**Product**
Five-pole industrial panel socket, 16 A, with an attached lid, for distribution boxes and machines.

**Who needs it and why**
- Panel builders need a watertight outlet in wet, dusty workplaces.
- Users handle it with one hand, often in gloves.

**Must mate with**
- IEC 60309-2 plug, 3P+N+E, 415 V, 50 Hz, earth at 6 h: 5 mm pins and a 7 mm earth pin on a 26.5 mm circle; shroud 56.1 mm outside, 48.8 mm inside, 37 mm long, with a 6 × 3 mm key.
- The ring of a watertight plug, which locks on two ramps 75 mm across.
- Existing panels: 54 mm round cut-out, four M5 screws at 60 × 60 mm.
- Copper wires of 1.5 to 4 mm².

**Safety**
- Earth makes at least 5 mm before any other pole; neutral makes before the phases.
- Clearance at least 5.5 mm, creepage at least 6.3 mm.
- No finger contact with live parts, from front or rear.
- Plug withdrawal force 150 N at most.

**Lid**
- Shuts by itself in any mounting position; opens at least 100°.
- IP67 when secured, without tools. If securing means turning something, under half a turn and under 3 N m.
- Open lid survives 50 N on its rim.

**Size and mass**
- At most 60 mm in front of the panel with the lid shut, and 20 mm behind it, wires excluded.
- Front outline within 100 mm wide and 110 mm high, lid shut.
- At most 250 g.

**Environment and service**
- -25 to +50 °C.
- Wired and replaced from the front of the panel with hand tools.

**Business**
- 50,000 a year.
- Middle of the market: cost matters, but approval and reliability come first.
- Processes and suppliers are open.

---

Heights z run from the panel toward the plug. Heights on the lid run from the sealing lip.

**What the brief fixes**

The plug sets the front, and the panel sets the back. The loads are 150 N of plug push or pull, 3 N m on whatever secures the lid, and 50 N on the open lid's rim. That rim is about 90 mm from the hinge, so the hinge sees 4.5 N m.

**Decisions**

1. **A straight barrel in front of the panel.** From sealing lip to rear the socket is 58 mm long, and only 20 mm may lie behind the panel. The 64 mm barrel would not pass the 54 mm cut-out either. A barrel tilted down 15° would ease the cable, but adds 64 × sin 15° = 17 mm to a projection of 54 mm, and breaks the 60 mm limit. The lip therefore stands 41.5 mm in front of the panel, and the rear is 16.5 mm behind it.

2. **A tough housing round a flame-retardant core.** One moulding could form both, but its ramps and hinge would then have to be flame-retardant nylon. The housing is plain PA6; the contact carrier and terminal cover are PA6 V0. An aluminium housing of roughly 45 cm³ would add about 70 g to a 210 g socket and miss the mass limit.

3. **One seat takes the plug's force.** Carrier and cover clamp a 3 mm seat inside the housing, with two screws. A pull goes from the sleeves' shoulders to the carrier, through the screws to the cover, and so to the seat. A push goes to the cover, through the screws to the carrier, and to the seat's other side. From there the flange bears a push on the panel, and its four screws hold a pull.

4. **Sprung sleeves that float.** The contacts are turned brass sleeves with four fingers. Phase and neutral mouths are 4.6 mm for a 5 mm pin, and the earth mouth is 6.5 mm for a 7 mm pin. An open steel ring round the fingers backs up the brass. The thinnest finger section, at the rear end of the ring's groove, is about 9 mm², so 16 A gives 1.8 A/mm². The sleeves have 0.4 mm of end float and a little side play, so they follow the plug's pins.

5. **Make order by depth.** The mouths lie 9.5 mm (earth), 17 mm (neutral) and 19.5 mm (phases) behind the carrier's face. The 7 mm earth pin cannot enter the 6.2 mm live holes.

6. **Captive side screws.** The wire enters a 3.6 mm bore from behind, and an M3.5 screw clamps it from the side. Each screw's 6 mm head lies in a closed hood behind a 4.8 mm driver hole, so it cannot fall out or be touched. The cover is 53.5 mm across and comes forward through the cut-out for wiring.

7. **The lid uses the plug's ramps.** A screw cap would scuff its gasket and would not shut by itself. A latch opposite the hinge would leave the squeeze near the hinge to the pin's play. Instead a ring turns on the lid, and its two lugs run behind the ramps that the plug needs anyway. The lid itself does not turn.
   - The ramps are helical, 9 mm a turn. At 36 mm radius that is 2.3°, well below a friction angle of 5.7° (friction at least 0.1), so the ring stays where it is set.
   - A new gasket locks at 90°. Another 27°, or 0.7 mm, is left for wear before a lug meets the lid's arm.
   - The lid closes the 3 mm sponge by 1.2 mm. The ring and ramps give back about a quarter, which leaves 0.9 / 3 = 30% squeeze.
   - The sponge's push is estimated at 80 N. With friction as high as 0.3 at the ramps and the ring's collar, locking takes 80 × (1.4 + 0.3 × 36 + 0.3 × 31) = 1.7 N m.
   - Two wings reach 45 mm radius, inside the 100 mm width limit. The hand force is 1.7 / 0.09 = 19 N at each.

8. **A hinge arm inside the ring.** An arm outside the ring would have to cross its front and block the wings. This arm runs between barrel and ring, 24 mm wide, boxed and ribbed. Its heel stops on the hinge bracket at 115°.

9. **A spring that beats the lid's weight.** The lid, ring and cap weigh about 50 g, some 50 mm from the pin: 25 N mm. The spring has 1 mm wire, 7 mm mean diameter and 11.7 coils, which gives 0.63 N mm a degree. Fitted with 65° of wind, it gives 41 N mm shut and 113 N mm open.

10. **A panel seal with a fixed squeeze.** A 2 mm sponge sits in a 1.3 mm recess. The flange's rim and screw collars reach the panel at 35% squeeze, however hard the screws are driven.

**Making 50,000 a year**

- **Housing, carrier, cover, lid, cap:** injection moulding, with 0.6° or more of draft on most walls. Slides form the housing's barrel and ramps, the lid's windows and the cap's barbs. Side pins form the driver holes.
- **Locking ring and lug band:** the lugs project inward under the ring's crown and would trap a plain core. The band is moulded apart and ultrasonically welded on. A tool with lifters could make them as one piece, but is more complex.
- **Sleeves:** turned from free-cutting brass, cross-drilled, tapped and slit.
- **Spring rings:** blanked from stainless strip and wrapped.
- **Hinge pin:** cold headed stainless steel. **Lid spring:** coiled stainless wire.
- **Gaskets and label:** die-cut from self-adhesive EPDM sponge and polyester.
- **Bought:** five M3.5 × 8 terminal screws, and two 2.9 × 16 thread-forming screws. Four M5 sealing washers, to go loose in the box, aren't in the parts list yet.

**Assembly, contacts first**

1. Fit the spring rings to the sleeves and start the terminal screws.
2. Seat the carrier in the housing, earth hole at the keyway.
3. Load the sleeves from behind, the longer neutral next to earth on the right as seen from the front.
4. Fit the cover and drive its two screws from the front.
5. Weld the band to the ring. Put the spring in the lid's arm, stick on the gasket, put the ring on a little turned, snap the cap in and add the label.
6. Hold the lid between the cheeks and press the pin through.
7. Stick on the flange gasket, then gauge the face and test the insulation. Pack the socket with its four sealing washers.

**Check against the brief**

- **Plug fit:** met. The bore is 58 to 57.2 mm round a 56.1 mm shroud, with 37.5 mm of depth for 37 mm. The 46 mm carrier enters its 48.8 mm inside, the keyway leaves at least 6.3 mm for the 6 mm key, and the ramps are 75 mm across.
- **Panel fit:** met. The 53.5 mm cover enters the 54 mm cut-out, and 5.5 mm holes at 60 × 60 mm take the M5 screws.
- **Make order:** met. Earth leads neutral by 7.5 mm, and neutral leads the phases by 2.5 mm. End float can take 0.4 mm off either lead.
- **Clearance and creepage:** to be tested. The shortest surface path, to a carrier screw, is estimated at 8 mm.
- **Finger safety:** met by the 6.2 mm live holes in front, and the 4.8 mm driver holes and 3.8 mm wire holes behind, against a 12 mm test finger.
- **Withdrawal force:** to be tested; estimated at 37 to 118 N.
- **Wires:** 4 mm² enters the 3.6 mm bore. Grip on 1.5 mm² is to be tested, as the screw closes the bore only to about 1.2 mm².
- **Lid opening:** met, 115°. **Self-closing:** partly met. The spring beats the lid's weight in any position, but the lid rests about 3° ajar on its sponge until locked, and more where its weight pulls it open. Pressing it home from the hinge would take about 80 N × 45 mm = 3.6 N m against the spring's 0.04 N m, far beyond any spring that fits here. Before release the buyer must say whether a lid that rests on its sponge until the ring is turned counts as shut.
- **Securing the lid:** 90° new and 117° at most, met. Torque is to be tested, estimated at 1.7 N m.
- **IP67:** to be tested. Tolerances can bring the lid's squeeze down to about 20%. The flange holes are a leak path, so four sealing washers must be added to the box, to go under the heads of the installer's M5 screws.
- **50 N on the open lid:** by estimate not yet met at +50 °C. The arm is estimated at 37 MPa. It would yield near 80 N dry but near 60 N moist, the price of fitting it inside the ring. At +50 °C moist nylon loses about a fifth more, which leaves about 48 N: the lid needs a wider arm or glass-filled PA6, and a test, before release.
- **Size:** met. 54.5 mm in front with the ring's give, 16.5 mm behind, 90 mm wide and 97 mm high.
- **Mass:** met, 210 g.
- **Temperature range:** to be tested.
- **Front service with hand tools:** met. Four M5 screws free the flange, the cover follows through the cut-out, and a screwdriver reaches each terminal from the side.
- **One gloved hand:** to be tried, both on the wings and in lifting the lid with the plug.
- **Approval:** open until the IEC 60309 type tests, contact heating among them, are passed.
- **Cost:** not costed. The weld adds an operation and lies in the lid's load path. Price the ring both ways and pull-test the weld before tooling.

design.py (build123d, millimetres) builds the pieces and their assembly, and ends with product, the parts list, where each made piece names the folder of its shop programs. Its other words: bodies: what moves as one, the first standing still; joins: how the copies of a body hold; joints: a tree, each at 0 in the pose drawn; after: joints that move first; holds_by: the pair that keeps a setting, or hand, or load; flexible: thin and springy; stops: copies that meet at the end of a range; followers: pushed along until they touch; springs: their two ends; order: each copy with the way it comes from, and how far; show: about six seconds of the product at work; stands: false if it is held, hung or bolted down; mounted: what a wall, door or bench holds; limbs: a latch, tab or flap that bends as part of its piece; carries: the load of its use; yearly: how many are made in a year; spec: the ratings, loads, sizes and flows of such a product; turn: leaves its place by turning; tools: tool points with their payload.

FILE: design.py
"""Watertight panel socket, IEC 60309-2, 16 A, 3P+N+E, 6 h, with a sprung lid and a bayonet ring."""
from math import asin, cos, degrees, radians, sin, sqrt, tan

from build123d import *


# Socket pieces: z runs from the panel toward the plug, y is up. Lid pieces: z runs from the sealing lip.
DRAFT, WALL, RIB_T, PLAY, BREAK = 0.6, 2.5, 2, 0.25, 0.3

# Mating face, IEC 60309-2, 16 A, 3P+N+E, earth at 6 h
PITCH_R, PHASE_PIN, EARTH_PIN, EARTH = 13.25, 5, 7, -90
NEUTRAL, *PHASES = LIVE = [EARTH + 72 * k for k in range(1, 5)]
POLES = {EARTH: EARTH_PIN} | dict.fromkeys(LIVE, PHASE_PIN)
BORE_D, CARRIER_D, KEY_D, KEY_Y, LIP_Z, FACE_Z = 58, 46, 8, -29.3, 41.5, 40.5

# Housing
FLANGE, FLANGE_T, FLANGE_R, EDGE_R = 75.5, 7, 5, 1
FIXING_PITCH, FIXING_D = 60, 5.5  # for the installer's four M5 screws, into blind bosses or with sealing washers
RIM_T, LEDGE_W, FIXING_BOSS_D, FIXING_STOP_D, SEAT_T = 1.5, 2.2, 11, 7.6, 3
CUT_OUT_D = 54  # the hole in the panel
FLANGE_GASKET_T, FLANGE_RECESS, GASKET_BORE_D, GASKET_HOLE_D = 2, 1.3, 55, 8  # rim and screw collars stop the sponge's squeeze at 35%
BARREL_R, KEY_RIDGE_D, LIP_W, LIP_H = 32, 14, 1.4, 0.8
RAMP_R, RAMP_Z, RAMP_START, RAMP_THIN, RAMP_THICK, RAMP_TAIL = 37.5, 39.9, 22, 2, 5, 9
RAMP_LEAD, RAMP_DRAFT, NOSE_T, NOSE_ANGLE = 9, 2.5, 0.8, 20  # the ramps are helical; ramps and lugs start with a sloping nose
PANEL_ARC, PANEL_H, PANEL_Z, PANEL_DEEP = 50, 10, 20.5, 0.5

# Hinge; its points are (y, z), and its angles run from y toward z
HINGE, POSED, OPEN = Vector(45.5, 23), 61, 115
BRACKET_W, CHEEK_W, CHEEK_GAP, CHEEK_Z, BOSS_R, BACK_ANGLE, BACK_T = 33.2, 28.8, 23.8, 26.8, 4.8, 45, 3
PIN_D, PIN_HEAD_D, PIN_HEAD_H, PIN_GRIP = 4, 6, 1.5, 0.08
ARM_W, ARM_IN, ARM_OUT, ARM_T, KNUCKLE_R, HEEL, STOP_R, WEB_ANGLE, WEB_FROM = 24, 32.3, 39, 4.9, 4.3, 4.6, 7.5, 144, 6.5
ELBOW_Z, ELBOW_R, ROOT_R, ARM_WEB, ARM_RIB_T, ARM_RIB_PITCH, FLARE_Y, FLARE_W, FLARE_H = -11, 4, 1.2, 4, 3.2, 5.4, 27, 38, 7
BEVEL_H, BEVEL_ANGLE = 4, 137  # a plug's ring slides under this bevel and lifts the lid
WIRE, COIL_R, COIL_PITCH, COILS, LEG_ANGLE, LID_LEG, FOOT, FOOT_R, PRELOAD = 1, 3.5, 1.05, 11, 45, 8.5, 3, 2, 65

# Lid, cap and locking ring
GASKET_T, SQUEEZE, GASKET_SEAT_D, GASKET_MARGIN = 3, 1.2, 53, 2.4  # ring and ramps give back a quarter of the squeeze
LID_R, LID_T, HUB_R, HUB_BORE_R, TRACK_W = 33.5, 4.5, 24, 22.3, 1.5
SKIRT_T, SKIRT_Z, HOOK_ARC, HOOK_SLOT, SNAP_Z, BARB = 1.2, 4, 22, 1.5, 5.4, 0.6
DETENT_R, DETENT_T, DETENT_ARC, PIP_R, DETENT_NOSE_R, PIP_PITCH_R, PIP_ANGLE = 36.8, 2.4, 26, 1.8, 37.3, 40.25, 3.2
CAP_D, CAP_Z, CAP_T, LABEL_W, LABEL_H, LABEL_T = 54, 10.7, 1.8, 28, 20, 0.2
RING_R, BAND_R, RING_SHOULDER, BAND_Z, RIM_Z = 41.7, 42.3, 8.8, -2.5, -8.5
GRIP_R, GRIP_W, WING_R, WING_W, WING_Z, WING_FOOT, WING_ANGLE = 43.5, 3.6, 45, 4, 12, -4.5, 5
RECESS_W, RECESS_H, RECESS_DEEP = 15.5, 2.5, 0.5
RING_BORE_R, CROWN_T, COLLAR_R, LUG_R, LUG_ANGLE, LUG_ARC, LOCK = 39.5, 2.8, 31, 34, 58.5, 22, 90
TONGUE_R, TONGUE_H, TONGUE_LEAD, FLASH_TRAP, WELD_KEY_W = 40.6, 2.5, 0.7, 0.5, 4  # without lifters in the mould, the lugs' band is moulded apart and welded on
WELD_STOCK = 0.14  # moulded on both tongue and rebate: 0.28 of interference melts in the ultrasonic shear joint

# Carrier and cover; a size named _OVER is added to the pin's diameter
PLATE_T, COUNTERBORE_D, COUNTERBORE_H, EARTH_FUNNEL_D, HOLE_OVER = 3, 11, 4.5, 12, 1.2
NOTCH_D, NOTCH_X, NOTCH_Y = 9.2, 20.8, 3
SCREW_X, SCREW_D, SCREW_L, EAR_T, TUBE_OVER, TUBE_END, SEAT_OVER, CHAMBER_OVER = 19.5, 2.9, 16, 4, 8.3, -4.5, 7.7, 3.7
COVER_D, COVER_T, HOOD_T, HEAD_SLOT, SLOT_FLARE, DRIVER_D, SCREW_BOSS_D = CUT_OUT_D - 2 * PLAY, 2, 1.6, 7.8, 3.5, 4.8, 7

# Contact sleeves
MOUTH_Z = {EARTH: 31, NEUTRAL: 23.5} | dict.fromkeys(PHASES, 21)  # earth, then neutral, makes first and breaks last
FINGER_OVER, BODY_OVER, RELIEF_OVER, LAND, LAND_TAPER, SLIT_W = 1.8, 4.5, 0.2, 5, 0.06, 0.8
MOUTH_D = {PHASE_PIN: 4.6, EARTH_PIN: 6.5}  # under the 4.8 and 6.8 withdrawal gauges of IEC 60309-2
SLIT_L = {PHASE_PIN: 18, EARTH_PIN: 21}
BORE_END, SHOULDER_Z, SLEEVE_END, FLOAT, END_PLAY = 2.6, 1, -14.5, 0.1, 0.4
WIRE_BORE_D, WIRE_BORE_L, WIRE_OFFSET = 3.6, 10.5, 0.6  # for 1.5 to 4 mm2; off centre, to leave metal for the thread
CLAMP_Z, CLAMP_D, CLAMP_PITCH, CLAMP_L, CLAMP_HEAD_D, CLAMP_HEAD_H, CLAMP_GAP = -9.5, 3.5, 0.6, 8, 6, 2.4, 2
CLIP_T = {PHASE_PIN: 0.3, EARTH_PIN: 0.4}
CLIP_W, CLIP_SEAT_W, CLIP_ARC, CLIP_PRELOAD, CLIP_FROM_MOUTH = 4, 4.2, 320, 8, 1.5  # free, a ring is wrapped 8 degrees tighter than it sits

BOTTOM = (Align.CENTER, Align.CENTER, Align.MIN)
SLOPE = tan(radians(DRAFT))
FIXINGS = GridLocations(FIXING_PITCH, FIXING_PITCH, 2, 2).locations
SCREWS = [(side * SCREW_X, NOTCH_Y) for side in (1, -1)]
NOTCHES = [(side * NOTCH_X, NOTCH_Y) for side in (1, -1)]
EAR_Z = SEAT_T + EAR_T
HEAD_ROOM = WIRE_BORE_D / 2 - WIRE_OFFSET + CLAMP_L + CLAMP_HEAD_H  # a terminal screw's reach with the wire bore clear
LID_Z = GASKET_T - SQUEEZE
BRIM_TOP, LID_TOP = LID_Z + WALL, LID_Z + LID_T
SEAM_Z = BAND_Z - 0.5
GASKET_SIDE = FLANGE - 2 * (RIM_T + PLAY)


def way(angle, length=1):
    return Vector(length * cos(radians(angle)), length * sin(radians(angle)))


def at_y(point, angle, y):
    """In the hinge's side view: where a line from point, at that angle, reaches y."""
    return point + way(angle, (y - point.X) / cos(radians(angle)))


def pole(angle):
    """The place of a contact. Its screw, along x, faces the nearest side of the flange."""
    return Pos(way(angle, PITCH_R)) * Rot(0, 0, 90 * round(angle / 90))


def peg(d, base, tip, mode=Mode.ADD, lean=DRAFT):
    """Adds or cuts a drafted round form, d across at height base and narrowing toward tip."""
    length = abs(tip - base)
    with Locations(Location((0, 0, base), (0 if tip > base else 180, 0, 0))):
        Cone(d / 2, d / 2 - length * tan(radians(lean)), length, align=BOTTOM, mode=mode)


def keyed_outline(margin):
    """The bore with its keyway, grown by margin."""
    with BuildSketch() as outline:
        Circle(BORE_D / 2 + margin)
        with Locations((0, KEY_Y)):
            Circle(KEY_D / 2 + margin)
    return outline.sketch


RAMP_ANGLE = degrees(asin(RAMP_START / RAMP_R))
HINGE_PLANE = Plane((0, HINGE.X, HINGE.Y), x_dir=(0, 1, 0), z_dir=(1, 0, 0))


def lug_track():
    """The helical room behind the right ramp. It has no end wall, so a ring turns until its gasket is tight."""
    start, arc, width, depth = RAMP_ANGLE + LUG_ARC, 170, 10, 6
    front = RAMP_Z - RAMP_THIN + RAMP_LEAD * LUG_ARC / 360
    rise = width * tan(radians(RAMP_DRAFT))
    with BuildPart() as track:
        with BuildLine():
            Helix(RAMP_LEAD, RAMP_LEAD * arc / 360, LUG_R, (0, 0, front - RAMP_LEAD * arc / 360))
        with BuildSketch(Plane.XZ):
            with Locations((LUG_R, front - RAMP_LEAD * arc / 360)):
                Polygon((-width, -rise), (-width, -depth), (width, -depth), (width, rise), align=None)
        sweep(is_frenet=True)
    return track.part.rotate(Axis.Z, start - arc)


def bayonet_ramp():
    """The right ramp: it thickens clockwise and draws the ring's lug inward."""
    with BuildPart() as ramp:
        with BuildSketch(Plane.XY.offset(RAMP_Z)):
            Circle(RAMP_R)
            Circle(BARREL_R - 1, mode=Mode.SUBTRACT)
            with Locations((-RAMP_TAIL, RAMP_START)):
                Rectangle(FLANGE, FLANGE, align=(Align.MIN, Align.MAX), mode=Mode.INTERSECT)
        extrude(amount=-RAMP_THICK)
        fillet(edges().group_by(Axis.Z)[-1].sort_by(SortBy.LENGTH)[-1], 2 * BREAK)
        add(lug_track(), mode=Mode.SUBTRACT)
        split(bisect_by=Plane((RAMP_R, RAMP_START, RAMP_Z - NOSE_T), z_dir=(-SLOPE, -tan(radians(NOSE_ANGLE)), 1)))
    return ramp.part


def hinge_pocket():
    """The room between the cheeks. It is open to the front, and leaves the back wall whose end stops the lid."""
    with BuildPart() as pocket:
        with BuildSketch(Plane.XY.offset(FLANGE_T)):
            with Locations((0, HINGE.X)):
                Rectangle(CHEEK_GAP, FLANGE / 2)
        extrude(amount=LIP_Z, taper=-DRAFT)
        with BuildSketch(HINGE_PLANE):
            with Locations(Rot(0, 0, BACK_ANGLE) * Pos(-HEEL, BACK_T - BOSS_R)):
                Rectangle(FLANGE, FLANGE, align=Align.MAX)
        extrude(amount=BRACKET_W, both=True, mode=Mode.SUBTRACT)
    return pocket.part


def make_housing():
    with BuildPart() as housing:
        # Hinge bracket: cheeks, back wall and pin bosses
        top = HINGE + way(BACK_ANGLE - 90, BOSS_R)
        foot = top - way(BACK_ANGLE, (top.Y - FLANGE_T + EDGE_R) / sin(radians(BACK_ANGLE)))
        with BuildSketch(Plane.YZ):
            Polygon((BORE_D / 3, foot.Y), foot - Vector(1, 0), HINGE, (HINGE.X, CHEEK_Z), (BORE_D / 3, CHEEK_Z), align=None)
        extrude(amount=CHEEK_W / 2, both=True, taper=DRAFT)
        with BuildSketch(Plane.YZ):
            Polygon(foot, top, top + way(BACK_ANGLE + 90, BACK_T), foot - Vector(BACK_T / sin(radians(BACK_ANGLE)), 0), align=None)
            with Locations(HINGE):
                Circle(BOSS_R)
        extrude(amount=BRACKET_W / 2, both=True, taper=DRAFT)
        with BuildSketch(Plane.YZ):  # a pad on the wall's end stops the open lid
            root, crest = top - way(BACK_ANGLE - 90), HINGE + way(BACK_ANGLE - 90, STOP_R) - way(BACK_ANGLE, HEEL)
            Polygon(root, crest + way(BACK_ANGLE, 0.5), crest - way(BACK_ANGLE), root - way(BACK_ANGLE, 3 * HEEL), align=None)
        extrude(amount=CHEEK_GAP / 2 + 1, both=True, taper=DRAFT)
        with Locations(HINGE_PLANE):
            Cylinder((PIN_D - PIN_GRIP) / 2, 2 * BRACKET_W, mode=Mode.SUBTRACT)
        # Two bayonet ramps
        with PolarLocations(0, 2):
            add(bayonet_ramp())
        add(hinge_pocket(), mode=Mode.SUBTRACT)
        # Flange
        with BuildPart():
            with BuildSketch():
                RectangleRounded(FLANGE, FLANGE, FLANGE_R)
            extrude(amount=FLANGE_T)
            draft(faces().sort_by(Axis.Z)[1:-1], Plane.XY.offset(FLANGE_T), -DRAFT)
            fillet(edges().group_by(Axis.Z)[-1], EDGE_R)
        # Barrel, sealing lip, bore and keyway
        peg(2 * BARREL_R, 0, LIP_Z - LIP_H)
        with Locations((0, KEY_Y)):
            peg(KEY_RIDGE_D, 0, LIP_Z - LIP_H)
        with BuildSketch(Plane.XY.offset(RAMP_Z)):
            add(keyed_outline(LIP_W))
        extrude(amount=LIP_Z - RAMP_Z)
        peg(BORE_D, LIP_Z, SEAT_T, Mode.SUBTRACT)
        with Locations((0, KEY_Y)):
            peg(KEY_D, LIP_Z, SEAT_T, Mode.SUBTRACT)
        fillet(edges().group_by(Axis.Z)[-1], BREAK)
        with BuildPart(mode=Mode.SUBTRACT):
            with BuildSketch(Plane.XZ.rotated((0, 0, -PANEL_ARC / 2))):
                with Locations((BARREL_R - PANEL_Z * SLOPE - PANEL_DEEP, PANEL_Z)):
                    Rectangle(WALL, PANEL_H, align=(Align.MIN, Align.CENTER))
            revolve(axis=Axis.Z, revolution_arc=PANEL_ARC)
            fillet(edges().sort_by(SortBy.LENGTH)[:4], 1)
            mirror(about=Plane.YZ)
        # Back of the flange, cored out. Closed lands press the gasket round the cut-out, along the rim and round each screw
        with BuildPart(mode=Mode.SUBTRACT):
            with BuildSketch():
                Rectangle(FLANGE - 2 * (RIM_T + LEDGE_W), FLANGE - 2 * (RIM_T + LEDGE_W))
            extrude(amount=FLANGE_T - WALL, taper=DRAFT)
            peg(2 * BARREL_R - 1, FLANGE_T, 0, Mode.SUBTRACT)
            with Locations((0, KEY_Y)):
                peg(KEY_RIDGE_D - 1, FLANGE_T, 0, Mode.SUBTRACT)
            with Locations(FIXINGS):
                peg(FIXING_BOSS_D, FLANGE_T, 0, Mode.SUBTRACT)
            with BuildSketch():
                with PolarLocations(0, 2, 45, 180):
                    Rectangle(2 * FLANGE, RIB_T)
            extrude(amount=FLANGE_T, taper=-DRAFT, mode=Mode.SUBTRACT)
        with BuildSketch():
            with PolarLocations(FIXING_PITCH / sqrt(2), 4, 45):
                SlotArc(Edge.make_circle((FIXING_BOSS_D + 1.2) / 2, start_angle=-22, end_angle=22), 1.2)
        extrude(amount=FLANGE_T - WALL, taper=1, mode=Mode.SUBTRACT)
        # Gasket recess, screw collars, and the seat's holes for the carrier's tubes and screws
        with BuildSketch():
            RectangleRounded(FLANGE - 2 * RIM_T, FLANGE - 2 * RIM_T, FLANGE_R - RIM_T)
        extrude(amount=FLANGE_RECESS, taper=DRAFT, mode=Mode.SUBTRACT)
        peg(COVER_D, FLANGE_RECESS, 0)
        with Locations(FIXINGS):
            peg(FIXING_STOP_D, FLANGE_RECESS, 0)
            peg(FIXING_D, 0, FLANGE_T + 1, Mode.SUBTRACT)
        for angle, pin in POLES.items():
            with Locations(pole(angle)):
                Cylinder((pin + SEAT_OVER) / 2, 4 * SEAT_T, mode=Mode.SUBTRACT)
        with Locations(SCREWS):
            Cylinder(SCREW_D / 2 + PLAY, 4 * SEAT_T, mode=Mode.SUBTRACT)
    return housing.part


def make_carrier():
    back = FACE_Z - PLATE_T
    centres = [way(angle, PITCH_R) for angle in POLES]
    webs = list(zip(centres, centres[1:] + centres[:1]))
    stays = [(centre, Vector(NOTCHES[centre.X < 0])) for centre in centres[1:]]
    ribs = [(centre, 2 * centre) for centre in centres]
    with BuildPart() as carrier:
        # Ribs outside the tubes; webs between them and two screw ears on stays
        for start, end in ribs + webs + stays:
            with BuildSketch(Plane.XY.offset(back)):
                SlotCenterPoint((start + end) / 2, start, RIB_T)
            extrude(amount=SEAT_T - back, taper=DRAFT)
        with Locations(NOTCHES):
            peg(NOTCH_D, FACE_Z, SEAT_T)
        peg(CARRIER_D, FACE_Z, SEAT_T, Mode.INTERSECT)
        # Face plate and five tubes
        peg(CARRIER_D, FACE_Z, back)
        for angle, pin in POLES.items():
            with Locations(pole(angle)):
                peg(pin + TUBE_OVER, back, TUBE_END, lean=0.7)
                peg(COUNTERBORE_D + WALL, back, FACE_Z - COUNTERBORE_H - RIB_T)
        # Plug holes from the front; sleeve chambers from behind
        for angle, pin in POLES.items():
            with Locations(pole(angle)):
                peg(pin + HOLE_OVER, FACE_Z, MOUTH_Z[angle], Mode.SUBTRACT)
                peg(pin + CHAMBER_OVER, SHOULDER_Z, MOUTH_Z[angle] + END_PLAY + PLAY, Mode.SUBTRACT, lean=0.7)
                peg(pin + BODY_OVER + 3 * FLOAT, TUBE_END, SHOULDER_Z + END_PLAY, Mode.SUBTRACT)
        with Locations([pole(angle) for angle in LIVE]):
            peg(COUNTERBORE_D, FACE_Z, FACE_Z - COUNTERBORE_H, Mode.SUBTRACT)
            with Locations((0, 0, FACE_Z - COUNTERBORE_H)):
                CounterSinkHole(PHASE_PIN / 2, (PHASE_PIN + HOLE_OVER) / 2 + BREAK, PLATE_T, 90)
        with Locations(pole(EARTH) * Pos(0, 0, FACE_Z)):
            CounterSinkHole(EARTH_PIN / 2, EARTH_FUNNEL_D / 2, PLATE_T, 106)
        # The notches let a screwdriver reach the ears
        with Locations(NOTCHES):
            peg(NOTCH_D, FACE_Z, EAR_Z, Mode.SUBTRACT)
        with Locations(SCREWS):
            Cylinder(SCREW_D / 2 + 0.15, FACE_Z, mode=Mode.SUBTRACT)
        fillet(edges().group_by(Axis.Z)[-1], BREAK)
    return carrier.part


def terminal_chambers():
    """For each pole a nest for the carrier's tube, a guide for the sleeve's body, and a flared slot that leads the screw's head in."""
    with BuildPart() as chambers:
        for angle, pin in POLES.items():
            with BuildPart():
                with BuildSketch(pole(angle)):
                    Rectangle(COVER_D, HEAD_SLOT)
                extrude(amount=SLEEVE_END, taper=SLOT_FLARE)
                with BuildSketch(pole(angle)):
                    Rectangle(HEAD_ROOM - (CLAMP_Z - CLAMP_HEAD_D / 2) * SLOPE, COVER_D, align=(Align.MIN, Align.CENTER))
                extrude(amount=SLEEVE_END, taper=DRAFT, mode=Mode.INTERSECT)
            guide, step = pin + BODY_OVER + 2 * FLOAT + BREAK, TUBE_END - PLAY
            with Locations(pole(angle)):
                peg(pin + SEAT_OVER, 0, step, lean=1)
                peg(guide, step, SLEEVE_END, lean=1)
                with Locations((0, 0, step - 1)):
                    Cone(guide / 2 - 0.1, guide / 2 + 0.6, 1, align=BOTTOM)
    return chambers.part


def driver_hole(angle):
    """The screwdriver's way in. It is smaller than the screw's head, which stays captive and out of a finger's reach."""
    with BuildPart() as hole:
        with Locations(pole(angle) * Location((HEAD_ROOM, 0, CLAMP_Z), (0, 90, 0))):
            Cylinder(DRIVER_D / 2, COVER_D, align=BOTTOM)
    return hole.part


def make_cover():
    rear = SLEEVE_END - COVER_T
    with BuildPart() as cover:
        # A closed hood over each terminal
        for angle, pin in POLES.items():
            with BuildSketch(pole(angle)):
                Circle((pin + BODY_OVER) / 2 + HOOD_T + PLAY)
                Rectangle(HEAD_ROOM + COVER_T + PLAY, HEAD_SLOT + 2 * (HOOD_T - PLAY), align=(Align.MIN, Align.CENTER))
            extrude(amount=rear, taper=DRAFT)
            with Locations(pole(angle)):
                peg(pin + SEAT_OVER + 2 * COVER_T, 0, TUBE_END - COVER_T)
        # Plate, which centres the socket in the panel, and two screw bosses
        peg(COVER_D + 1, 0, -COVER_T)
        with Locations(SCREWS):
            peg(SCREW_BOSS_D, 0, SEAT_T - SCREW_L)
            peg(0.8 * SCREW_D, 0, EAR_Z - SCREW_L - 1, Mode.SUBTRACT)
        peg(COVER_D, 0, rear, Mode.INTERSECT, lean=1)
        add([terminal_chambers(), *map(driver_hole, POLES)], mode=Mode.SUBTRACT)
        # Wire funnels
        with Locations([pole(angle) * Location((-WIRE_OFFSET, 0, rear), (180, 0, 0)) for angle in POLES]):
            CounterSinkHole(WIRE_BORE_D / 2 + 0.1, WIRE_BORE_D / 2 + 1.1, 2 * COVER_T, 90)
    return cover.part


def sleeve_outside(pin, mouth):
    """(radius, z) of the turned outside, from the mouth past the spring ring's groove to the rear end."""
    finger, body = (pin + FINGER_OVER) / 2, (pin + BODY_OVER) / 2
    seat, crest, groove = finger - CLIP_T[pin], finger - CLIP_T[pin] / 2, mouth - CLIP_FROM_MOUTH
    return [(seat - 0.05, mouth), (crest, mouth - 1), (crest, groove), (seat, groove), (seat, groove - CLIP_SEAT_W), (finger, groove - CLIP_SEAT_W),
            (finger, SHOULDER_Z), (body, SHOULDER_Z), (body, SLEEVE_END)]


def sleeve_inside(pin, mouth):
    """(radius, z) of the pin bore: a funnel, a tapered land that lies flat on the pin once the fingers are spread, and a relief."""
    land, relief = MOUTH_D[pin] / 2, (pin + RELIEF_OVER) / 2
    return [(land + 0.4, mouth), (land, mouth - 0.8), (land + LAND_TAPER, mouth - LAND), (relief, mouth - LAND - 2), (relief, BORE_END)]


def pilot_hole(pin):
    """Radius of the drilled hole under the pin bore, z of its end and z of its point."""
    radius = (MOUTH_D[pin] - 0.1) / 2
    return radius, BORE_END - 1, BORE_END - 1 - radius * tan(radians(20))


def contact_sleeve(pin, mouth):
    radius, end, point = pilot_hole(pin)
    with BuildPart() as sleeve:
        with BuildSketch(Plane.XZ):
            Polygon(*sleeve_outside(pin, mouth), (0, SLEEVE_END), (0, point), (radius, end), (radius, BORE_END), *reversed(sleeve_inside(pin, mouth)), align=None)
        revolve(axis=Axis.Z)
        # Four fingers
        with Locations((0, 0, mouth - SLIT_L[pin])), PolarLocations(0, 2, 0, 180):
            Box(2 * pin, SLIT_W, SLIT_L[pin], align=BOTTOM, mode=Mode.SUBTRACT)
        # Wire bore and M3.5 cross hole
        with Locations((-WIRE_OFFSET, 0, SLEEVE_END)):
            Cylinder(WIRE_BORE_D / 2, WIRE_BORE_L, align=BOTTOM, mode=Mode.SUBTRACT)
            with Locations((0, 0, WIRE_BORE_L)):
                Cone(WIRE_BORE_D / 2, 0, WIRE_BORE_D / 2 * tan(radians(31)), align=BOTTOM, mode=Mode.SUBTRACT)
        with Locations(Location((-WIRE_OFFSET, 0, CLAMP_Z), (0, 90, 0))):
            Cylinder(CLAMP_D / 2, CLAMP_L, align=BOTTOM, mode=Mode.SUBTRACT)
    return sleeve.part


def make_phase_sleeve():
    return contact_sleeve(PHASE_PIN, MOUTH_Z[PHASES[0]])


def make_neutral_sleeve():
    return contact_sleeve(PHASE_PIN, MOUTH_Z[NEUTRAL])


def make_earth_sleeve():
    return contact_sleeve(EARTH_PIN, MOUTH_Z[EARTH])


def spring_ring(pin):
    with BuildPart() as ring:
        with BuildSketch(Plane.XZ.rotated((0, 0, -90 - CLIP_ARC / 2))):
            with Locations(((pin + FINGER_OVER) / 2, 0)):
                Rectangle(CLIP_T[pin], CLIP_W, align=(Align.MAX, Align.CENTER))
        revolve(axis=Axis.Z, revolution_arc=CLIP_ARC)
    return ring.part


def make_phase_spring_ring():
    return spring_ring(PHASE_PIN)


def make_earth_spring_ring():
    return spring_ring(EARTH_PIN)


LID_HINGE = HINGE - Vector(0, LIP_Z)
ARM_ANGLE = BACK_ANGLE + OPEN  # wide open, the arm's heel lies flat on the end of the bracket's back wall
ARM_HEEL = LID_HINGE + way(ARM_ANGLE - 90, STOP_R) - way(ARM_ANGLE, HEEL)
ARM_FRONT = [(ARM_HEEL.X, ELBOW_Z), (ARM_OUT + ELBOW_R, ELBOW_Z), (ARM_OUT + ELBOW_R, LID_TOP)]
ARM_FLOOR = LID_HINGE + way(WEB_ANGLE + 90, COIL_R + WIRE / 2)
FLOOR_EDGE = ARM_FLOOR + way(WEB_ANGLE, WEB_FROM)
CROSS_WALL = [at_y(ARM_FLOOR + Vector(0, 2 * WIRE), WEB_ANGLE, y) for y in (FLOOR_EDGE.X + 0.3, HINGE.X - COIL_R - WIRE)]
ARM_CORES = [(side * (ARM_W - ARM_T - 1) / 2, FLARE_Y + FLARE_H) for side in (1, -1)]


def round_arm():
    """The room outside the arm in which the ring turns."""
    with BuildPart() as room:
        with BuildSketch(Plane.XZ):
            Polygon((ARM_OUT, ELBOW_Z), (WING_R, ELBOW_Z), (WING_R, LID_TOP), (ARM_OUT - 3, LID_TOP), (ARM_OUT - 0.2, LID_TOP - 3), align=None)
            fillet(vertices().sort_by_distance((ARM_OUT, ELBOW_Z))[0], ELBOW_R)
        revolve(axis=Axis.Z)
    return room.part


def arm_channel():
    """The room for the spring between the arm's side plates, less two ribs and a cross wall that box the elbow. Its floor carries the spring's leg."""
    corner = at_y(ARM_FLOOR, WEB_ANGLE, ARM_IN)
    back, front = CROSS_WALL
    deep, far = LID_HINGE.Y - 2 * BOSS_R, HINGE.X + 2 * BOSS_R
    with BuildPart() as channel:
        with BuildSketch(Plane.XY.offset(deep)):
            with Locations((0, HINGE.X)):
                Rectangle(ARM_W - 2 * ARM_T, FLANGE / 2)
        extrude(amount=CAP_Z - deep, taper=-DRAFT)
        with BuildSketch(Plane.XY.offset(deep)):
            with GridLocations(ARM_RIB_PITCH, 0, 2, 1):
                Rectangle(ARM_RIB_T, 2 * back.X + 1)
        extrude(amount=CAP_Z - deep, taper=DRAFT, mode=Mode.SUBTRACT)
        with BuildSketch(Plane.YZ):
            Polygon((corner.X, CAP_Z), corner, FLOOR_EDGE, (back.X, deep), (far, deep), (far, CAP_Z), align=None)
            Polygon(back, front, (front.X - 0.1, RIM_Z), (back.X + 0.1, RIM_Z), align=None, mode=Mode.SUBTRACT)
        extrude(amount=ARM_W, both=True, mode=Mode.INTERSECT)
        peg(2 * (ARM_IN + ARM_WEB + 0.2), deep, CAP_Z + 1, Mode.SUBTRACT)
    return channel.part


def hook_windows(top):
    """Two lanes across the lid's brim, which open four windows in its hub. They take the cap's barbs and keep it from turning."""
    near, far = way(45 - HOOK_ARC / 2, HUB_BORE_R).Y - FLOAT, way(45 + HOOK_ARC / 2, HUB_BORE_R + BARB).Y + FLOAT
    with BuildPart() as lanes:
        with Locations((0, 0, BRIM_TOP)), GridLocations(0, near + far, 1, 2):
            Box(2 * FLANGE, far - near, top - BRIM_TOP, align=BOTTOM)
    return lanes.part


def make_lid():
    with BuildPart() as lid:
        # Hinge arm, curved to pass between barrel and ring
        under = LID_HINGE + way(ARM_ANGLE + 90, KNUCKLE_R - 0.1)
        with BuildSketch(Plane.YZ):
            Polygon((BORE_D / 2, LID_TOP), at_y(under, ARM_ANGLE, BORE_D / 2), under, LID_HINGE - way(ARM_ANGLE, HEEL), ARM_HEEL, *ARM_FRONT, align=None)
            with Locations(Pos(at_y(under, ARM_ANGLE, ARM_IN)) * Pos(0, BEVEL_H)):
                Rectangle(ARM_W, ARM_W, BEVEL_ANGLE, (Align.CENTER, Align.MIN), Mode.SUBTRACT)
            with Locations(LID_HINGE):
                Circle(KNUCKLE_R)
                Circle((PIN_D + PLAY) / 2, mode=Mode.SUBTRACT)
        extrude(amount=ARM_W, both=True)
        with BuildSketch(Plane.XY.offset(LID_TOP)):
            Rectangle(ARM_W, 2 * FLANGE)
        extrude(amount=-LIP_Z, taper=DRAFT, mode=Mode.INTERSECT)
        with BuildSketch(Plane.XZ):
            Polygon((0, under.Y), (ARM_IN + PLAY, under.Y), (ARM_IN, LID_Z), (0, LID_Z), align=None)
            fillet(vertices().sort_by_distance((ARM_IN, LID_Z))[0], ROOT_R)
        revolve(axis=Axis.Z, mode=Mode.SUBTRACT)
        add([round_arm(), arm_channel()], mode=Mode.SUBTRACT)
        # Brim with a flare into the arm
        with BuildSketch(Plane.XY.offset(BRIM_TOP)) as brim:
            Circle(LID_R)
            add(keyed_outline(GASKET_MARGIN + 0.8))
            with Locations((0, FLARE_Y)):
                Trapezoid(FLARE_W, FLARE_H, 45, align=(Align.CENTER, Align.MIN))
            # A spring finger, whose nose keeps the unlocked ring where its lugs pass the ramps
            SlotArc(Edge.make_circle(DETENT_R, start_angle=-DETENT_ARC / 2, end_angle=DETENT_ARC / 2), DETENT_T)
            with PolarLocations(LID_R, 1, -DETENT_ARC / 2):
                SlotOverall(2 * (DETENT_R - LID_R) + DETENT_T - FLOAT, 1.5 * DETENT_T)
            with PolarLocations(DETENT_NOSE_R, 1, DETENT_ARC / 2):
                Circle(PIP_R)
        extrude(amount=-WALL)
        # Track for the ring's collar, and a pad that ties the arm to the hub
        with BuildSketch(Plane.XY.offset(BRIM_TOP)):
            add(brim.sketch)
            split(bisect_by=Plane.XZ.offset(-way(45, HUB_R).Y), keep=Keep.BOTTOM)
            with BuildSketch():
                Circle(COLLAR_R + TRACK_W / 2)
                Circle(COLLAR_R - TRACK_W / 2, mode=Mode.SUBTRACT)
        extrude(amount=LID_TOP - BRIM_TOP)
        add(hook_windows(LID_TOP), mode=Mode.SUBTRACT)
        with Locations(ARM_CORES):  # cored where pad and side plates meet
            peg(RIB_T, LID_TOP, 0, Mode.SUBTRACT, lean=1)
        # Gasket boss and hollow hub
        peg(GASKET_SEAT_D, LID_Z, 0)
        peg(2 * HUB_R, LID_Z, CAP_Z)
        peg(2 * HUB_BORE_R, CAP_Z, WALL, Mode.SUBTRACT)
        add(hook_windows(SNAP_Z + FLOAT), mode=Mode.SUBTRACT)
    return lid.part


def make_cap():
    top, inner = CAP_Z + CAP_T, HUB_BORE_R - SKIRT_T
    lean = (CAP_Z - SKIRT_Z) * SLOPE
    with BuildPart() as cap:
        # Skirt, slotted into four hooks
        with BuildSketch(Plane.XZ):
            Polygon((inner - BREAK, CAP_Z), (inner, CAP_Z - BREAK), (inner + lean, SKIRT_Z), (HUB_BORE_R - lean, SKIRT_Z), (HUB_BORE_R, CAP_Z), align=None)
        revolve(axis=Axis.Z)
        with BuildPart(mode=Mode.PRIVATE) as barb:
            with BuildSketch(Plane.XZ.rotated((0, 0, -HOOK_ARC / 2))):
                root, crest = HUB_BORE_R - BREAK, HUB_BORE_R - lean + BARB
                Polygon((root, SKIRT_Z), (crest, SNAP_Z - 0.2), (crest, SNAP_Z), (root, SNAP_Z), align=None)
            revolve(axis=Axis.Z, revolution_arc=HOOK_ARC)
        with PolarLocations(0, 4, 45):
            add(barb.part)
        with BuildSketch():
            for side in (1, -1):
                with PolarLocations(HUB_BORE_R, 4, 45 + side * (HOOK_ARC + 4) / 2):
                    Rectangle(2 * WALL, HOOK_SLOT)
        extrude(amount=CAP_Z, mode=Mode.SUBTRACT)
        # Disc
        with BuildSketch(Plane.XZ):
            with Locations((0, CAP_Z)):
                Rectangle(CAP_D / 2, CAP_T, align=Align.MIN)
            fillet(vertices().sort_by_distance((CAP_D / 2, top))[0], 0.7)
        revolve(axis=Axis.Z)
    return cap.part


def make_locking_ring(weld_stock=0):
    crown, bore = CAP_Z - PLAY, HUB_R + FLOAT
    with BuildPart() as ring:
        # Two wings
        with BuildSketch(Plane.XZ):
            Polygon((RING_R - 0.5, SEAM_Z), (BAND_R, SEAM_Z), (BAND_R + 0.1, WING_FOOT), (WING_R, WING_FOOT), (WING_R, SEAM_Z), (WING_R - 0.3, WING_Z),
                    (CAP_D / 2 + 1, crown - 0.2), (RING_R - 0.5, RING_SHOULDER - 1), align=None)
            fillet(vertices().sort_by(Axis.Y)[-1], 2)
            mirror(about=Plane.YZ)
        extrude(amount=WING_W, both=True)
        with BuildSketch(Plane.XY.offset(WING_FOOT)):
            Rectangle(3 * WING_R, WING_W)
        extrude(amount=2 * WING_Z, taper=DRAFT, mode=Mode.INTERSECT)
        fillet([edge for edge in edges().filter_by(Plane.YZ, reverse=True) if abs(edge.center().Y) > 1 and (edge.center().Z > crown or abs(edge.center().X) > WING_R - 1)], 0.8)
        # Six grip ribs
        with BuildPart(mode=Mode.PRIVATE) as grip:
            with BuildSketch(Plane.XY.offset(SEAM_Z)):
                with Locations((GRIP_R, 0)):
                    Rectangle(WALL + 0.3, GRIP_W, align=(Align.MAX, Align.CENTER))
            extrude(amount=RING_SHOULDER - SEAM_Z - 0.1, taper=DRAFT)
            fillet(edges().group_by(Axis.Z)[-1].sort_by(Axis.X)[-1], 1.5)
        with PolarLocations(0, 2), PolarLocations(0, 3, 45, 135):
            add(grip.part)
        # Crown and skirt; inside, a collar that presses on the lid over the lip
        with BuildSketch(Plane.XZ):
            inner = (RING_BORE_R - 0.2, RING_SHOULDER - CROWN_T + 0.5)
            Polygon((bore, crown), (bore + 0.1, crown - CROWN_T), inner, (RING_BORE_R, SEAM_Z),
                    (BAND_R, SEAM_Z), (RING_R + 0.1, BAND_Z), (RING_R - 0.1, RING_SHOULDER), (CAP_D / 2, crown), align=None)
            fillet([vertices().sort_by_distance(corner)[0] for corner in ((RING_R, RING_SHOULDER), inner)], 1)
            with Locations((COLLAR_R, LID_TOP)):
                Rectangle(RIB_T, CROWN_T, align=(Align.CENTER, Align.MIN))
        revolve(axis=Axis.Z)
        # Pip for the lid's spring finger
        with BuildPart(mode=Mode.PRIVATE) as pip:
            peg(2 * PIP_R, LID_TOP + 1, LID_Z, lean=1)
            split(bisect_by=Plane.YZ, keep=Keep.BOTTOM)
        with PolarLocations(PIP_PITCH_R, 1, DETENT_ARC / 2 + PIP_ANGLE - WING_ANGLE):
            add(pip.part)
        # Rebate for the band's tongue, with a key under each wing
        with BuildSketch(Plane.XY.offset(SEAM_Z)):
            Circle(TONGUE_R - weld_stock)
            Rectangle(2 * WING_R, WELD_KEY_W, mode=Mode.SUBTRACT)
        extrude(amount=TONGUE_H + FLASH_TRAP, mode=Mode.SUBTRACT)
    return ring.part


def bayonet_lug():
    """Drawn where it locks on a new gasket, with its face on the ramp."""
    nose = LUG_ANGLE - LUG_ARC / 2 - LOCK
    with BuildPart() as lug:
        with BuildSketch(Plane.XZ.rotated((0, 0, nose))):
            with Locations((LUG_R, RIM_Z)):
                Rectangle(TONGUE_R - LUG_R, -RIM_Z, align=Align.MIN)
        revolve(axis=Axis.Z, revolution_arc=LUG_ARC)
        add(lug_track().moved(Pos(0, 0, -LIP_Z)), mode=Mode.INTERSECT)
        split(bisect_by=Plane((0, 0, RIM_Z + NOSE_T), z_dir=way(nose - 90, tan(radians(NOSE_ANGLE))) + Vector(0, 0, 1)), keep=Keep.BOTTOM)
    return lug.part


def make_lug_band(weld_stock=0):  # the locking ring's lower rim
    tongue, tip = TONGUE_R + weld_stock, SEAM_Z + TONGUE_H
    with BuildPart() as band:
        with BuildSketch(Plane.XZ):
            Polygon((RING_BORE_R, RIM_Z), (BAND_R - 0.1, RIM_Z), (BAND_R, SEAM_Z), (tongue, SEAM_Z), (tongue, tip - TONGUE_LEAD),
                    (TONGUE_R - BREAK, tip), (RING_BORE_R + 0.1, tip), align=None)
        revolve(axis=Axis.Z)
        with Locations((0, 0, SEAM_Z)):
            Box(2 * WING_R, WELD_KEY_W + 2 * FLOAT, TONGUE_H, align=BOTTOM, mode=Mode.SUBTRACT)
        # Eight shallow recesses in the rim
        with BuildSketch(Plane.XY.offset(RIM_Z)):
            with PolarLocations(BAND_R, 8):
                Rectangle(2 * WALL, RECESS_W)
            Circle(BAND_R - RECESS_DEEP, mode=Mode.SUBTRACT)
        extrude(amount=RECESS_H, mode=Mode.SUBTRACT)
        with PolarLocations(0, 2, LOCK - WING_ANGLE):
            add(bayonet_lug())
    return band.part


def make_lid_gasket():
    with BuildPart() as gasket:
        with BuildSketch():
            add(keyed_outline(GASKET_MARGIN))
            Circle((GASKET_SEAT_D + PLAY) / 2, mode=Mode.SUBTRACT)
        extrude(amount=GASKET_T)
    return gasket.part


def make_flange_gasket():
    with BuildPart() as gasket:
        with BuildSketch():
            RectangleRounded(GASKET_SIDE, GASKET_SIDE, FLANGE_R - RIM_T)
            Circle(GASKET_BORE_D / 2, mode=Mode.SUBTRACT)
            with Locations(FIXINGS):
                Circle(GASKET_HOLE_D / 2, mode=Mode.SUBTRACT)
        extrude(amount=FLANGE_GASKET_T)
    return gasket.part


def make_label():
    with BuildPart() as label:
        with BuildSketch():
            RectangleRounded(LABEL_W, LABEL_H, 1)
        extrude(amount=LABEL_T)
    return label.part


PIN_PROFILE = [(0, -PIN_HEAD_H), (PIN_HEAD_D / 2 - BREAK, -PIN_HEAD_H), (PIN_HEAD_D / 2, BREAK - PIN_HEAD_H), (PIN_HEAD_D / 2, 0),
               (PIN_D / 2, 0), (PIN_D / 2, BRACKET_W - 1), (PIN_D / 2 - BREAK, BRACKET_W), (0, BRACKET_W)]


def make_hinge_pin():  # the knurl under its head is left plain
    with BuildPart() as pin:
        with BuildSketch(Plane.XZ):
            Polygon(*PIN_PROFILE, align=None)
        revolve(axis=Axis.Z)
    return pin.part


# The spring lies in the hinge's plane, with its foot on the barrel and its straight leg on the arm's floor.
WOUND = 360 * COILS + (LEG_ANGLE - WEB_ANGLE + POSED) % 360
COIL_L = COIL_PITCH * WOUND / 360
COIL_START = way(LEG_ANGLE + 90, COIL_R) + Vector(0, 0, COIL_L / 2)
COIL_END = way(WEB_ANGLE - POSED + 90, COIL_R) - Vector(0, 0, COIL_L / 2)
FOOT_Y = sqrt((BARREL_R - FLANGE_T * SLOPE + WIRE / 2) ** 2 - (COIL_L / 2) ** 2) - HINGE.X - 0.05
LEG_START = at_y(COIL_START, LEG_ANGLE, FOOT_Y + FOOT_R * (1 - sin(radians(LEG_ANGLE))))
FOOT_END = LEG_START - way(LEG_ANGLE + 90, FOOT_R) - Vector(FOOT_R, 0)
FOOT_TIP = FOOT_END - Vector(0, FOOT)
LEG_TIP = COIL_END + way(WEB_ANGLE - POSED, LID_LEG)


def make_lid_spring():
    with BuildPart() as spring:
        with BuildLine() as leg:
            Line(FOOT_TIP, FOOT_END)
            TangentArc(FOOT_END, LEG_START, tangent=(0, 1, 0))
            Line(LEG_START, COIL_START)
        with BuildSketch(Plane(FOOT_TIP, z_dir=(0, 1, 0))):
            Circle(WIRE / 2)
        sweep(path=leg.wire())
        with BuildSketch(Plane(COIL_END, z_dir=LEG_TIP - COIL_END)):
            Circle(WIRE / 2)
        extrude(amount=LID_LEG)
        with BuildSketch(Plane.XZ):  # the coils as a plain ring
            with Locations((COIL_R, 0)):
                RectangleRounded(WIRE + 0.02, COIL_L + WIRE + 0.02, WIRE / 3)
        revolve(axis=Axis.Z)
    return spring.part


def bought_screw(d, length, head_d, head_h, head_r, point_d, point_l, slot_l, slots):
    """A screw with one slot or a cross recess; its head bears on z = 0."""
    with BuildPart() as screw:
        with BuildSketch(Plane.XZ):
            Polygon((0, -length), (point_d / 2, -length), (d / 2, point_l - length), (d / 2, 0), (head_d / 2, 0), (head_d / 2, head_h), (0, head_h), align=None)
            fillet(vertices().sort_by_distance((head_d / 2, head_h))[0], head_r)
        revolve(axis=Axis.Z)
        with Locations((0, 0, head_h / 2)), PolarLocations(0, slots, 0, 180):
            Box(slot_l, d / 4, head_h, align=BOTTOM, mode=Mode.SUBTRACT)
    return screw.part


def make_terminal_screw():  # ISO 1207 M3.5x8 with a truncated cone point, which fills the wire bore
    return bought_screw(CLAMP_D, CLAMP_L, CLAMP_HEAD_D, CLAMP_HEAD_H, 0.2, 2.5, 1.1, CLAMP_HEAD_D + 1, 1)


def make_carrier_screw():  # thread-forming 2.9x16
    return bought_screw(SCREW_D, SCREW_L, 5.5, 2.4, 1.2, 0.6, 2.3, SCREW_D, 2)


SOCKET = Location((0, 0, FLANGE / 2), (90, 0, 0))
ON_HINGE = SOCKET * HINGE_PLANE.location
LID = SOCKET * Pos(0, HINGE.X, HINGE.Y) * Rot(-POSED, 0, 0) * Pos(0, -LID_HINGE.X, -LID_HINGE.Y)


def clip_place(angle):
    return SOCKET * pole(angle) * Pos(0, 0, MOUTH_Z[angle] - CLIP_FROM_MOUTH - CLIP_SEAT_W / 2)


def clamp_place(angle):
    return SOCKET * pole(angle) * Location((CLAMP_L + CLAMP_GAP - WIRE_BORE_D / 2 - WIRE_OFFSET, 0, CLAMP_Z), (0, 90, 0))


def spot(place, point=(0, 0, 0)):
    return list((place * Pos(point)).position)


def heading(place, sense=1):
    return list(sense * Plane(place).z_dir)


if __name__ == "__main__":
    phase_sleeve, phase_ring = make_phase_sleeve(), make_phase_spring_ring()
    terminal_screw, carrier_screw = make_terminal_screw(), make_carrier_screw()
    assembly = Compound(children=[
        SOCKET * make_housing(),  # Housing-1
        SOCKET * make_carrier(),  # Contact carrier-1
        SOCKET * make_cover(),  # Terminal cover-1
        SOCKET * pole(EARTH) * make_earth_sleeve(),  # Earth sleeve-1
        SOCKET * pole(NEUTRAL) * make_neutral_sleeve(),  # Neutral sleeve-1
        *[SOCKET * pole(angle) * phase_sleeve for angle in PHASES],  # Phase sleeve
        clip_place(EARTH) * make_earth_spring_ring(),  # Earth spring ring-1
        *[clip_place(angle) * phase_ring for angle in LIVE],  # Phase spring ring
        *[clamp_place(angle) * terminal_screw for angle in POLES],  # Terminal screw
        *[SOCKET * Pos(x, y, EAR_Z) * carrier_screw for x, y in SCREWS],  # Carrier screw
        SOCKET * Pos(0, 0, FLANGE_RECESS - FLANGE_GASKET_T) * make_flange_gasket(),  # Flange gasket-1
        ON_HINGE * Pos(0, 0, -BRACKET_W / 2) * make_hinge_pin(),  # Hinge pin-1
        ON_HINGE * make_lid_spring(),  # Lid spring-1
        LID * make_lid(),  # Lid-1
        LID * Pos(0, 0, -SQUEEZE) * make_lid_gasket(),  # Lid gasket-1
        LID * Rot(0, 0, WING_ANGLE) * make_locking_ring(),  # Locking ring-1
        LID * Rot(0, 0, WING_ANGLE) * make_lug_band(),  # Lug band-1
        LID * make_cap(),  # Cap-1
        LID * Pos(0, 0, CAP_Z + CAP_T) * make_label(),  # Label-1
    ])

FRONT, REAR, GREY, RED = [0, -1, 0], [0, 1, 0], "#e4e2e2 plastic", "#b23a3e plastic"
SLEEVES = ["Earth sleeve-1", "Neutral sleeve-1", *[f"Phase sleeve-{n}" for n in range(1, 4)]]
CLIPS = ["Earth spring ring-1", *[f"Phase spring ring-{n}" for n in range(1, 5)]]
CLAMPS = [f"Terminal screw-{n}" for n in range(1, 6)]
CLAMP_OUT, CLAMP_IN = [360 * (CLAMP_GAP - gap) / CLAMP_PITCH for gap in (WIRE_BORE_D, 0.5)]  # from against the hood to shut on an empty bore
DETENT_ROOT = way(3 - DETENT_ARC / 2, DETENT_R) + Vector(0, 0, LID_Z + WALL / 2)

product = {
    "name": "Watertight panel socket, 16 A, 3P+N+E",
    "yearly": 50000,
    "pieces": {
        "Housing": {"folder": "housing", "material": "PA6", "finish": GREY},
        "Contact carrier": {"folder": "carrier", "material": "PA6 V0", "finish": "#ececec plastic"},
        "Terminal cover": {"folder": "cover", "material": "PA6 V0", "finish": "dark grey plastic"},
        "Earth sleeve": {"folder": "earth_sleeve", "material": "brass C360", "finish": "brass"},
        "Neutral sleeve": {"folder": "neutral_sleeve", "material": "brass C360", "finish": "brass"},
        "Phase sleeve": {"folder": "phase_sleeve", "material": "brass C360", "finish": "brass"},
        "Earth spring ring": {"folder": "earth_spring_ring", "material": "stainless spring steel 301", "finish": "stainless steel", "flexible": True},
        "Phase spring ring": {"folder": "phase_spring_ring", "material": "stainless spring steel 301", "finish": "stainless steel", "flexible": True},
        "Terminal screw": {"bought": "slotted cheese head screw M3.5 x 8, truncated cone point, class 8.8, zinc plated", "material": "bolt steel 23MnB4", "finish": "zinc steel", "grams": 1,
                           "threads": [{"male": True, "d": CLAMP_D, "pitch": CLAMP_PITCH, "from": [0, 0, 0], "to": [0, 0, -CLAMP_L]}]},
        "Carrier screw": {"bought": "TAPPING 2.9x16"},
        "Flange gasket": {"folder": "flange_gasket", "material": "foam", "finish": "black rubber"},  # self-adhesive closed-cell EPDM sponge
        "Hinge pin": {"folder": "hinge_pin", "material": "stainless steel 304", "finish": "stainless steel"},
        "Lid spring": {"folder": "lid_spring", "material": "stainless spring steel 301", "finish": "stainless steel"},
        "Lid": {"folder": "lid", "material": "PA6", "finish": RED},
        "Lid gasket": {"folder": "lid_gasket", "material": "foam", "finish": "black rubber"},  # self-adhesive closed-cell EPDM sponge
        "Locking ring": {"folder": "locking_ring", "material": "PA6", "finish": GREY},
        "Lug band": {"folder": "lug_band", "material": "PA6", "finish": GREY},
        "Cap": {"folder": "cap", "material": "PA6", "finish": RED},
        "Label": {"folder": "label", "material": "PET", "finish": "white plastic"},
    },
    "bodies": {"socket": ["Housing-1"], "lid": ["Lid-1", "Lid gasket-1", "Cap-1", "Label-1"], "ring": ["Locking ring-1", "Lug band-1"],
               **{f"clamp {n}": [clamp] for n, clamp in enumerate(CLAMPS, 1)}},
    "joins": [
        ["Hinge pin-1", "Housing-1", "press"], ["Lid gasket-1", "Lid-1", "glue"], ["Cap-1", "Lid-1", "snap"], ["Label-1", "Cap-1", "glue"],
        ["Flange gasket-1", "Housing-1", "glue"], ["Lug band-1", "Locking ring-1", "weld"],
        *[[clip, sleeve, "snap"] for clip, sleeve in zip(CLIPS, SLEEVES)],
    ],
    "joints": [
        {"name": "lid", "type": "hinge", "on": "socket", "moves": "lid", "at": spot(ON_HINGE), "axis": [-1, 0, 0], "range": [-POSED, OPEN - POSED], "holds_by": "posed"},
        {"name": "lock", "type": "hinge", "on": "lid", "moves": "ring", "at": spot(LID, (0, 0, SNAP_Z)), "axis": heading(LID, -1), "range": [0, LOCK],
         "after": {"lid": -POSED}, "holds_by": ["Lug band-1", "Housing-1"]},  # with the lid open the ring can also be turned past its detent, idly
        *[{"name": f"terminal {n}", "type": "screw", "on": "socket", "moves": f"clamp {n}", "at": spot(clamp_place(angle)), "axis": heading(clamp_place(angle), -1),
           "pitch": CLAMP_PITCH, "range": [CLAMP_OUT, CLAMP_IN]} for n, angle in enumerate(POLES, 1)],
    ],
    # The spring leaves the lid about 3 degrees ajar on the sponge, and the lugs' noses draw it home from there
    # The lugs wedge on the ramps at 90 degrees with a new gasket; as it settles, the ring has 27 degrees more, worth 0.65 mm.
    "stops": [{"joint": "lid", "at": -POSED, "between": ["Lid gasket-1", "Housing-1"]}, {"joint": "lid", "at": OPEN - POSED, "between": ["Lid-1", "Housing-1"]},
              {"joint": "lock", "at": 0, "between": ["Lug band-1", "Lid-1"]}, {"joint": "lock", "at": LOCK, "between": ["Lug band-1", "Housing-1"]}],
    "limbs": [{"name": "detent", "of": "Lid-1", "box": [[LID_R + 1, DETENT_ROOT.Y, 0], [BAND_R, -2 * DETENT_ROOT.Y, LID_TOP]], "at": spot(LID, DETENT_ROOT), "axis": heading(LID), "range": [0, 4]}],
    "followers": [{"joint": "detent", "between": ["Lid-1", "Locking ring-1"], "toward": -1}],
    "springs": [{"copy": "Lid spring-1", "from": ["socket", spot(ON_HINGE, FOOT_TIP)], "to": ["lid", spot(ON_HINGE, LEG_TIP)]}],
    "order": [
        {"put": ["Housing-1"]},
        {"put": ["Contact carrier-1"], "from": FRONT, "travel": 50},
        *[step for angle, sleeve, clip, clamp in zip(POLES, SLEEVES, CLIPS, CLAMPS) for step in (
            {"group": f"pole {angle % 360}", "steps": [
                {"put": [sleeve]}, {"put": [clip], "from": FRONT, "travel": 10}, {"put": [clamp], "from": heading(clamp_place(angle)), "travel": 10}]},
            {"put": [f"@pole {angle % 360}"], "from": REAR, "travel": 50})],
        {"put": ["Terminal cover-1"], "from": REAR, "travel": 20},
        {"put": ["Carrier screw-1", "Carrier screw-2"], "from": FRONT, "travel": 55},
        {"group": "ring", "steps": [{"put": ["Locking ring-1"]}, {"put": ["Lug band-1"], "from": heading(LID, -1), "travel": 10}]},
        {"group": "lid", "steps": [
            {"put": ["Lid-1"]},
            {"put": ["Lid spring-1"], "from": REAR, "travel": 25},
            {"put": ["Lid gasket-1"], "from": heading(LID, -1), "travel": 30},
            {"put": ["@ring"], "from": heading(LID), "travel": 25, "turn": {"at": spot(LID), "axis": heading(LID, -1), "angle": 20}},
            {"put": ["Cap-1"], "from": heading(LID), "travel": 10},
            {"put": ["Label-1"], "from": heading(LID), "travel": 5}]},
        {"put": ["@lid"], "from": [0, -sin(radians(BACK_ANGLE)), cos(radians(BACK_ANGLE))], "travel": 45},
        {"put": ["Hinge pin-1"], "from": [-1, 0, 0], "travel": 40},
        {"put": ["Flange gasket-1"], "from": REAR, "travel": 25},
    ],
    "show": [{"move": {"lid": -POSED}, "seconds": 1}, {"move": {"lock": LOCK}, "seconds": 1.2}, {"move": {"lock": 0}, "seconds": 1.2},
             {"move": {"lid": OPEN - POSED}, "seconds": 1.6}, {"move": {"lid": 0}, "seconds": 1}],
    "stands": False,
    "mounted": ["Housing-1"],
    "carries": [{"on": SLEEVES, "newtons": 150, "way": sense} for sense in (FRONT, REAR)],  # the greatest pull and push of a plug
    "spec": {"mates": [["Contact carrier-1", "CEE 16 5 socket"], ["Housing-1", f"holes {FIXING_PITCH}"]],
             "swap": {"pull": FRONT, "grip": "Housing-1", "release": "four M5 flange screws", "live": False, "tools": True},
             "volts": 415, "amps": 16, "hz": 50, "ka": 10, "watts_lost": 0.4, "ip": 67, "grams": 210,  # 10 kA only behind the installation's 16 A fuse
             "loads": [{"joint": "lock", "newton_metres": 3}]},
}
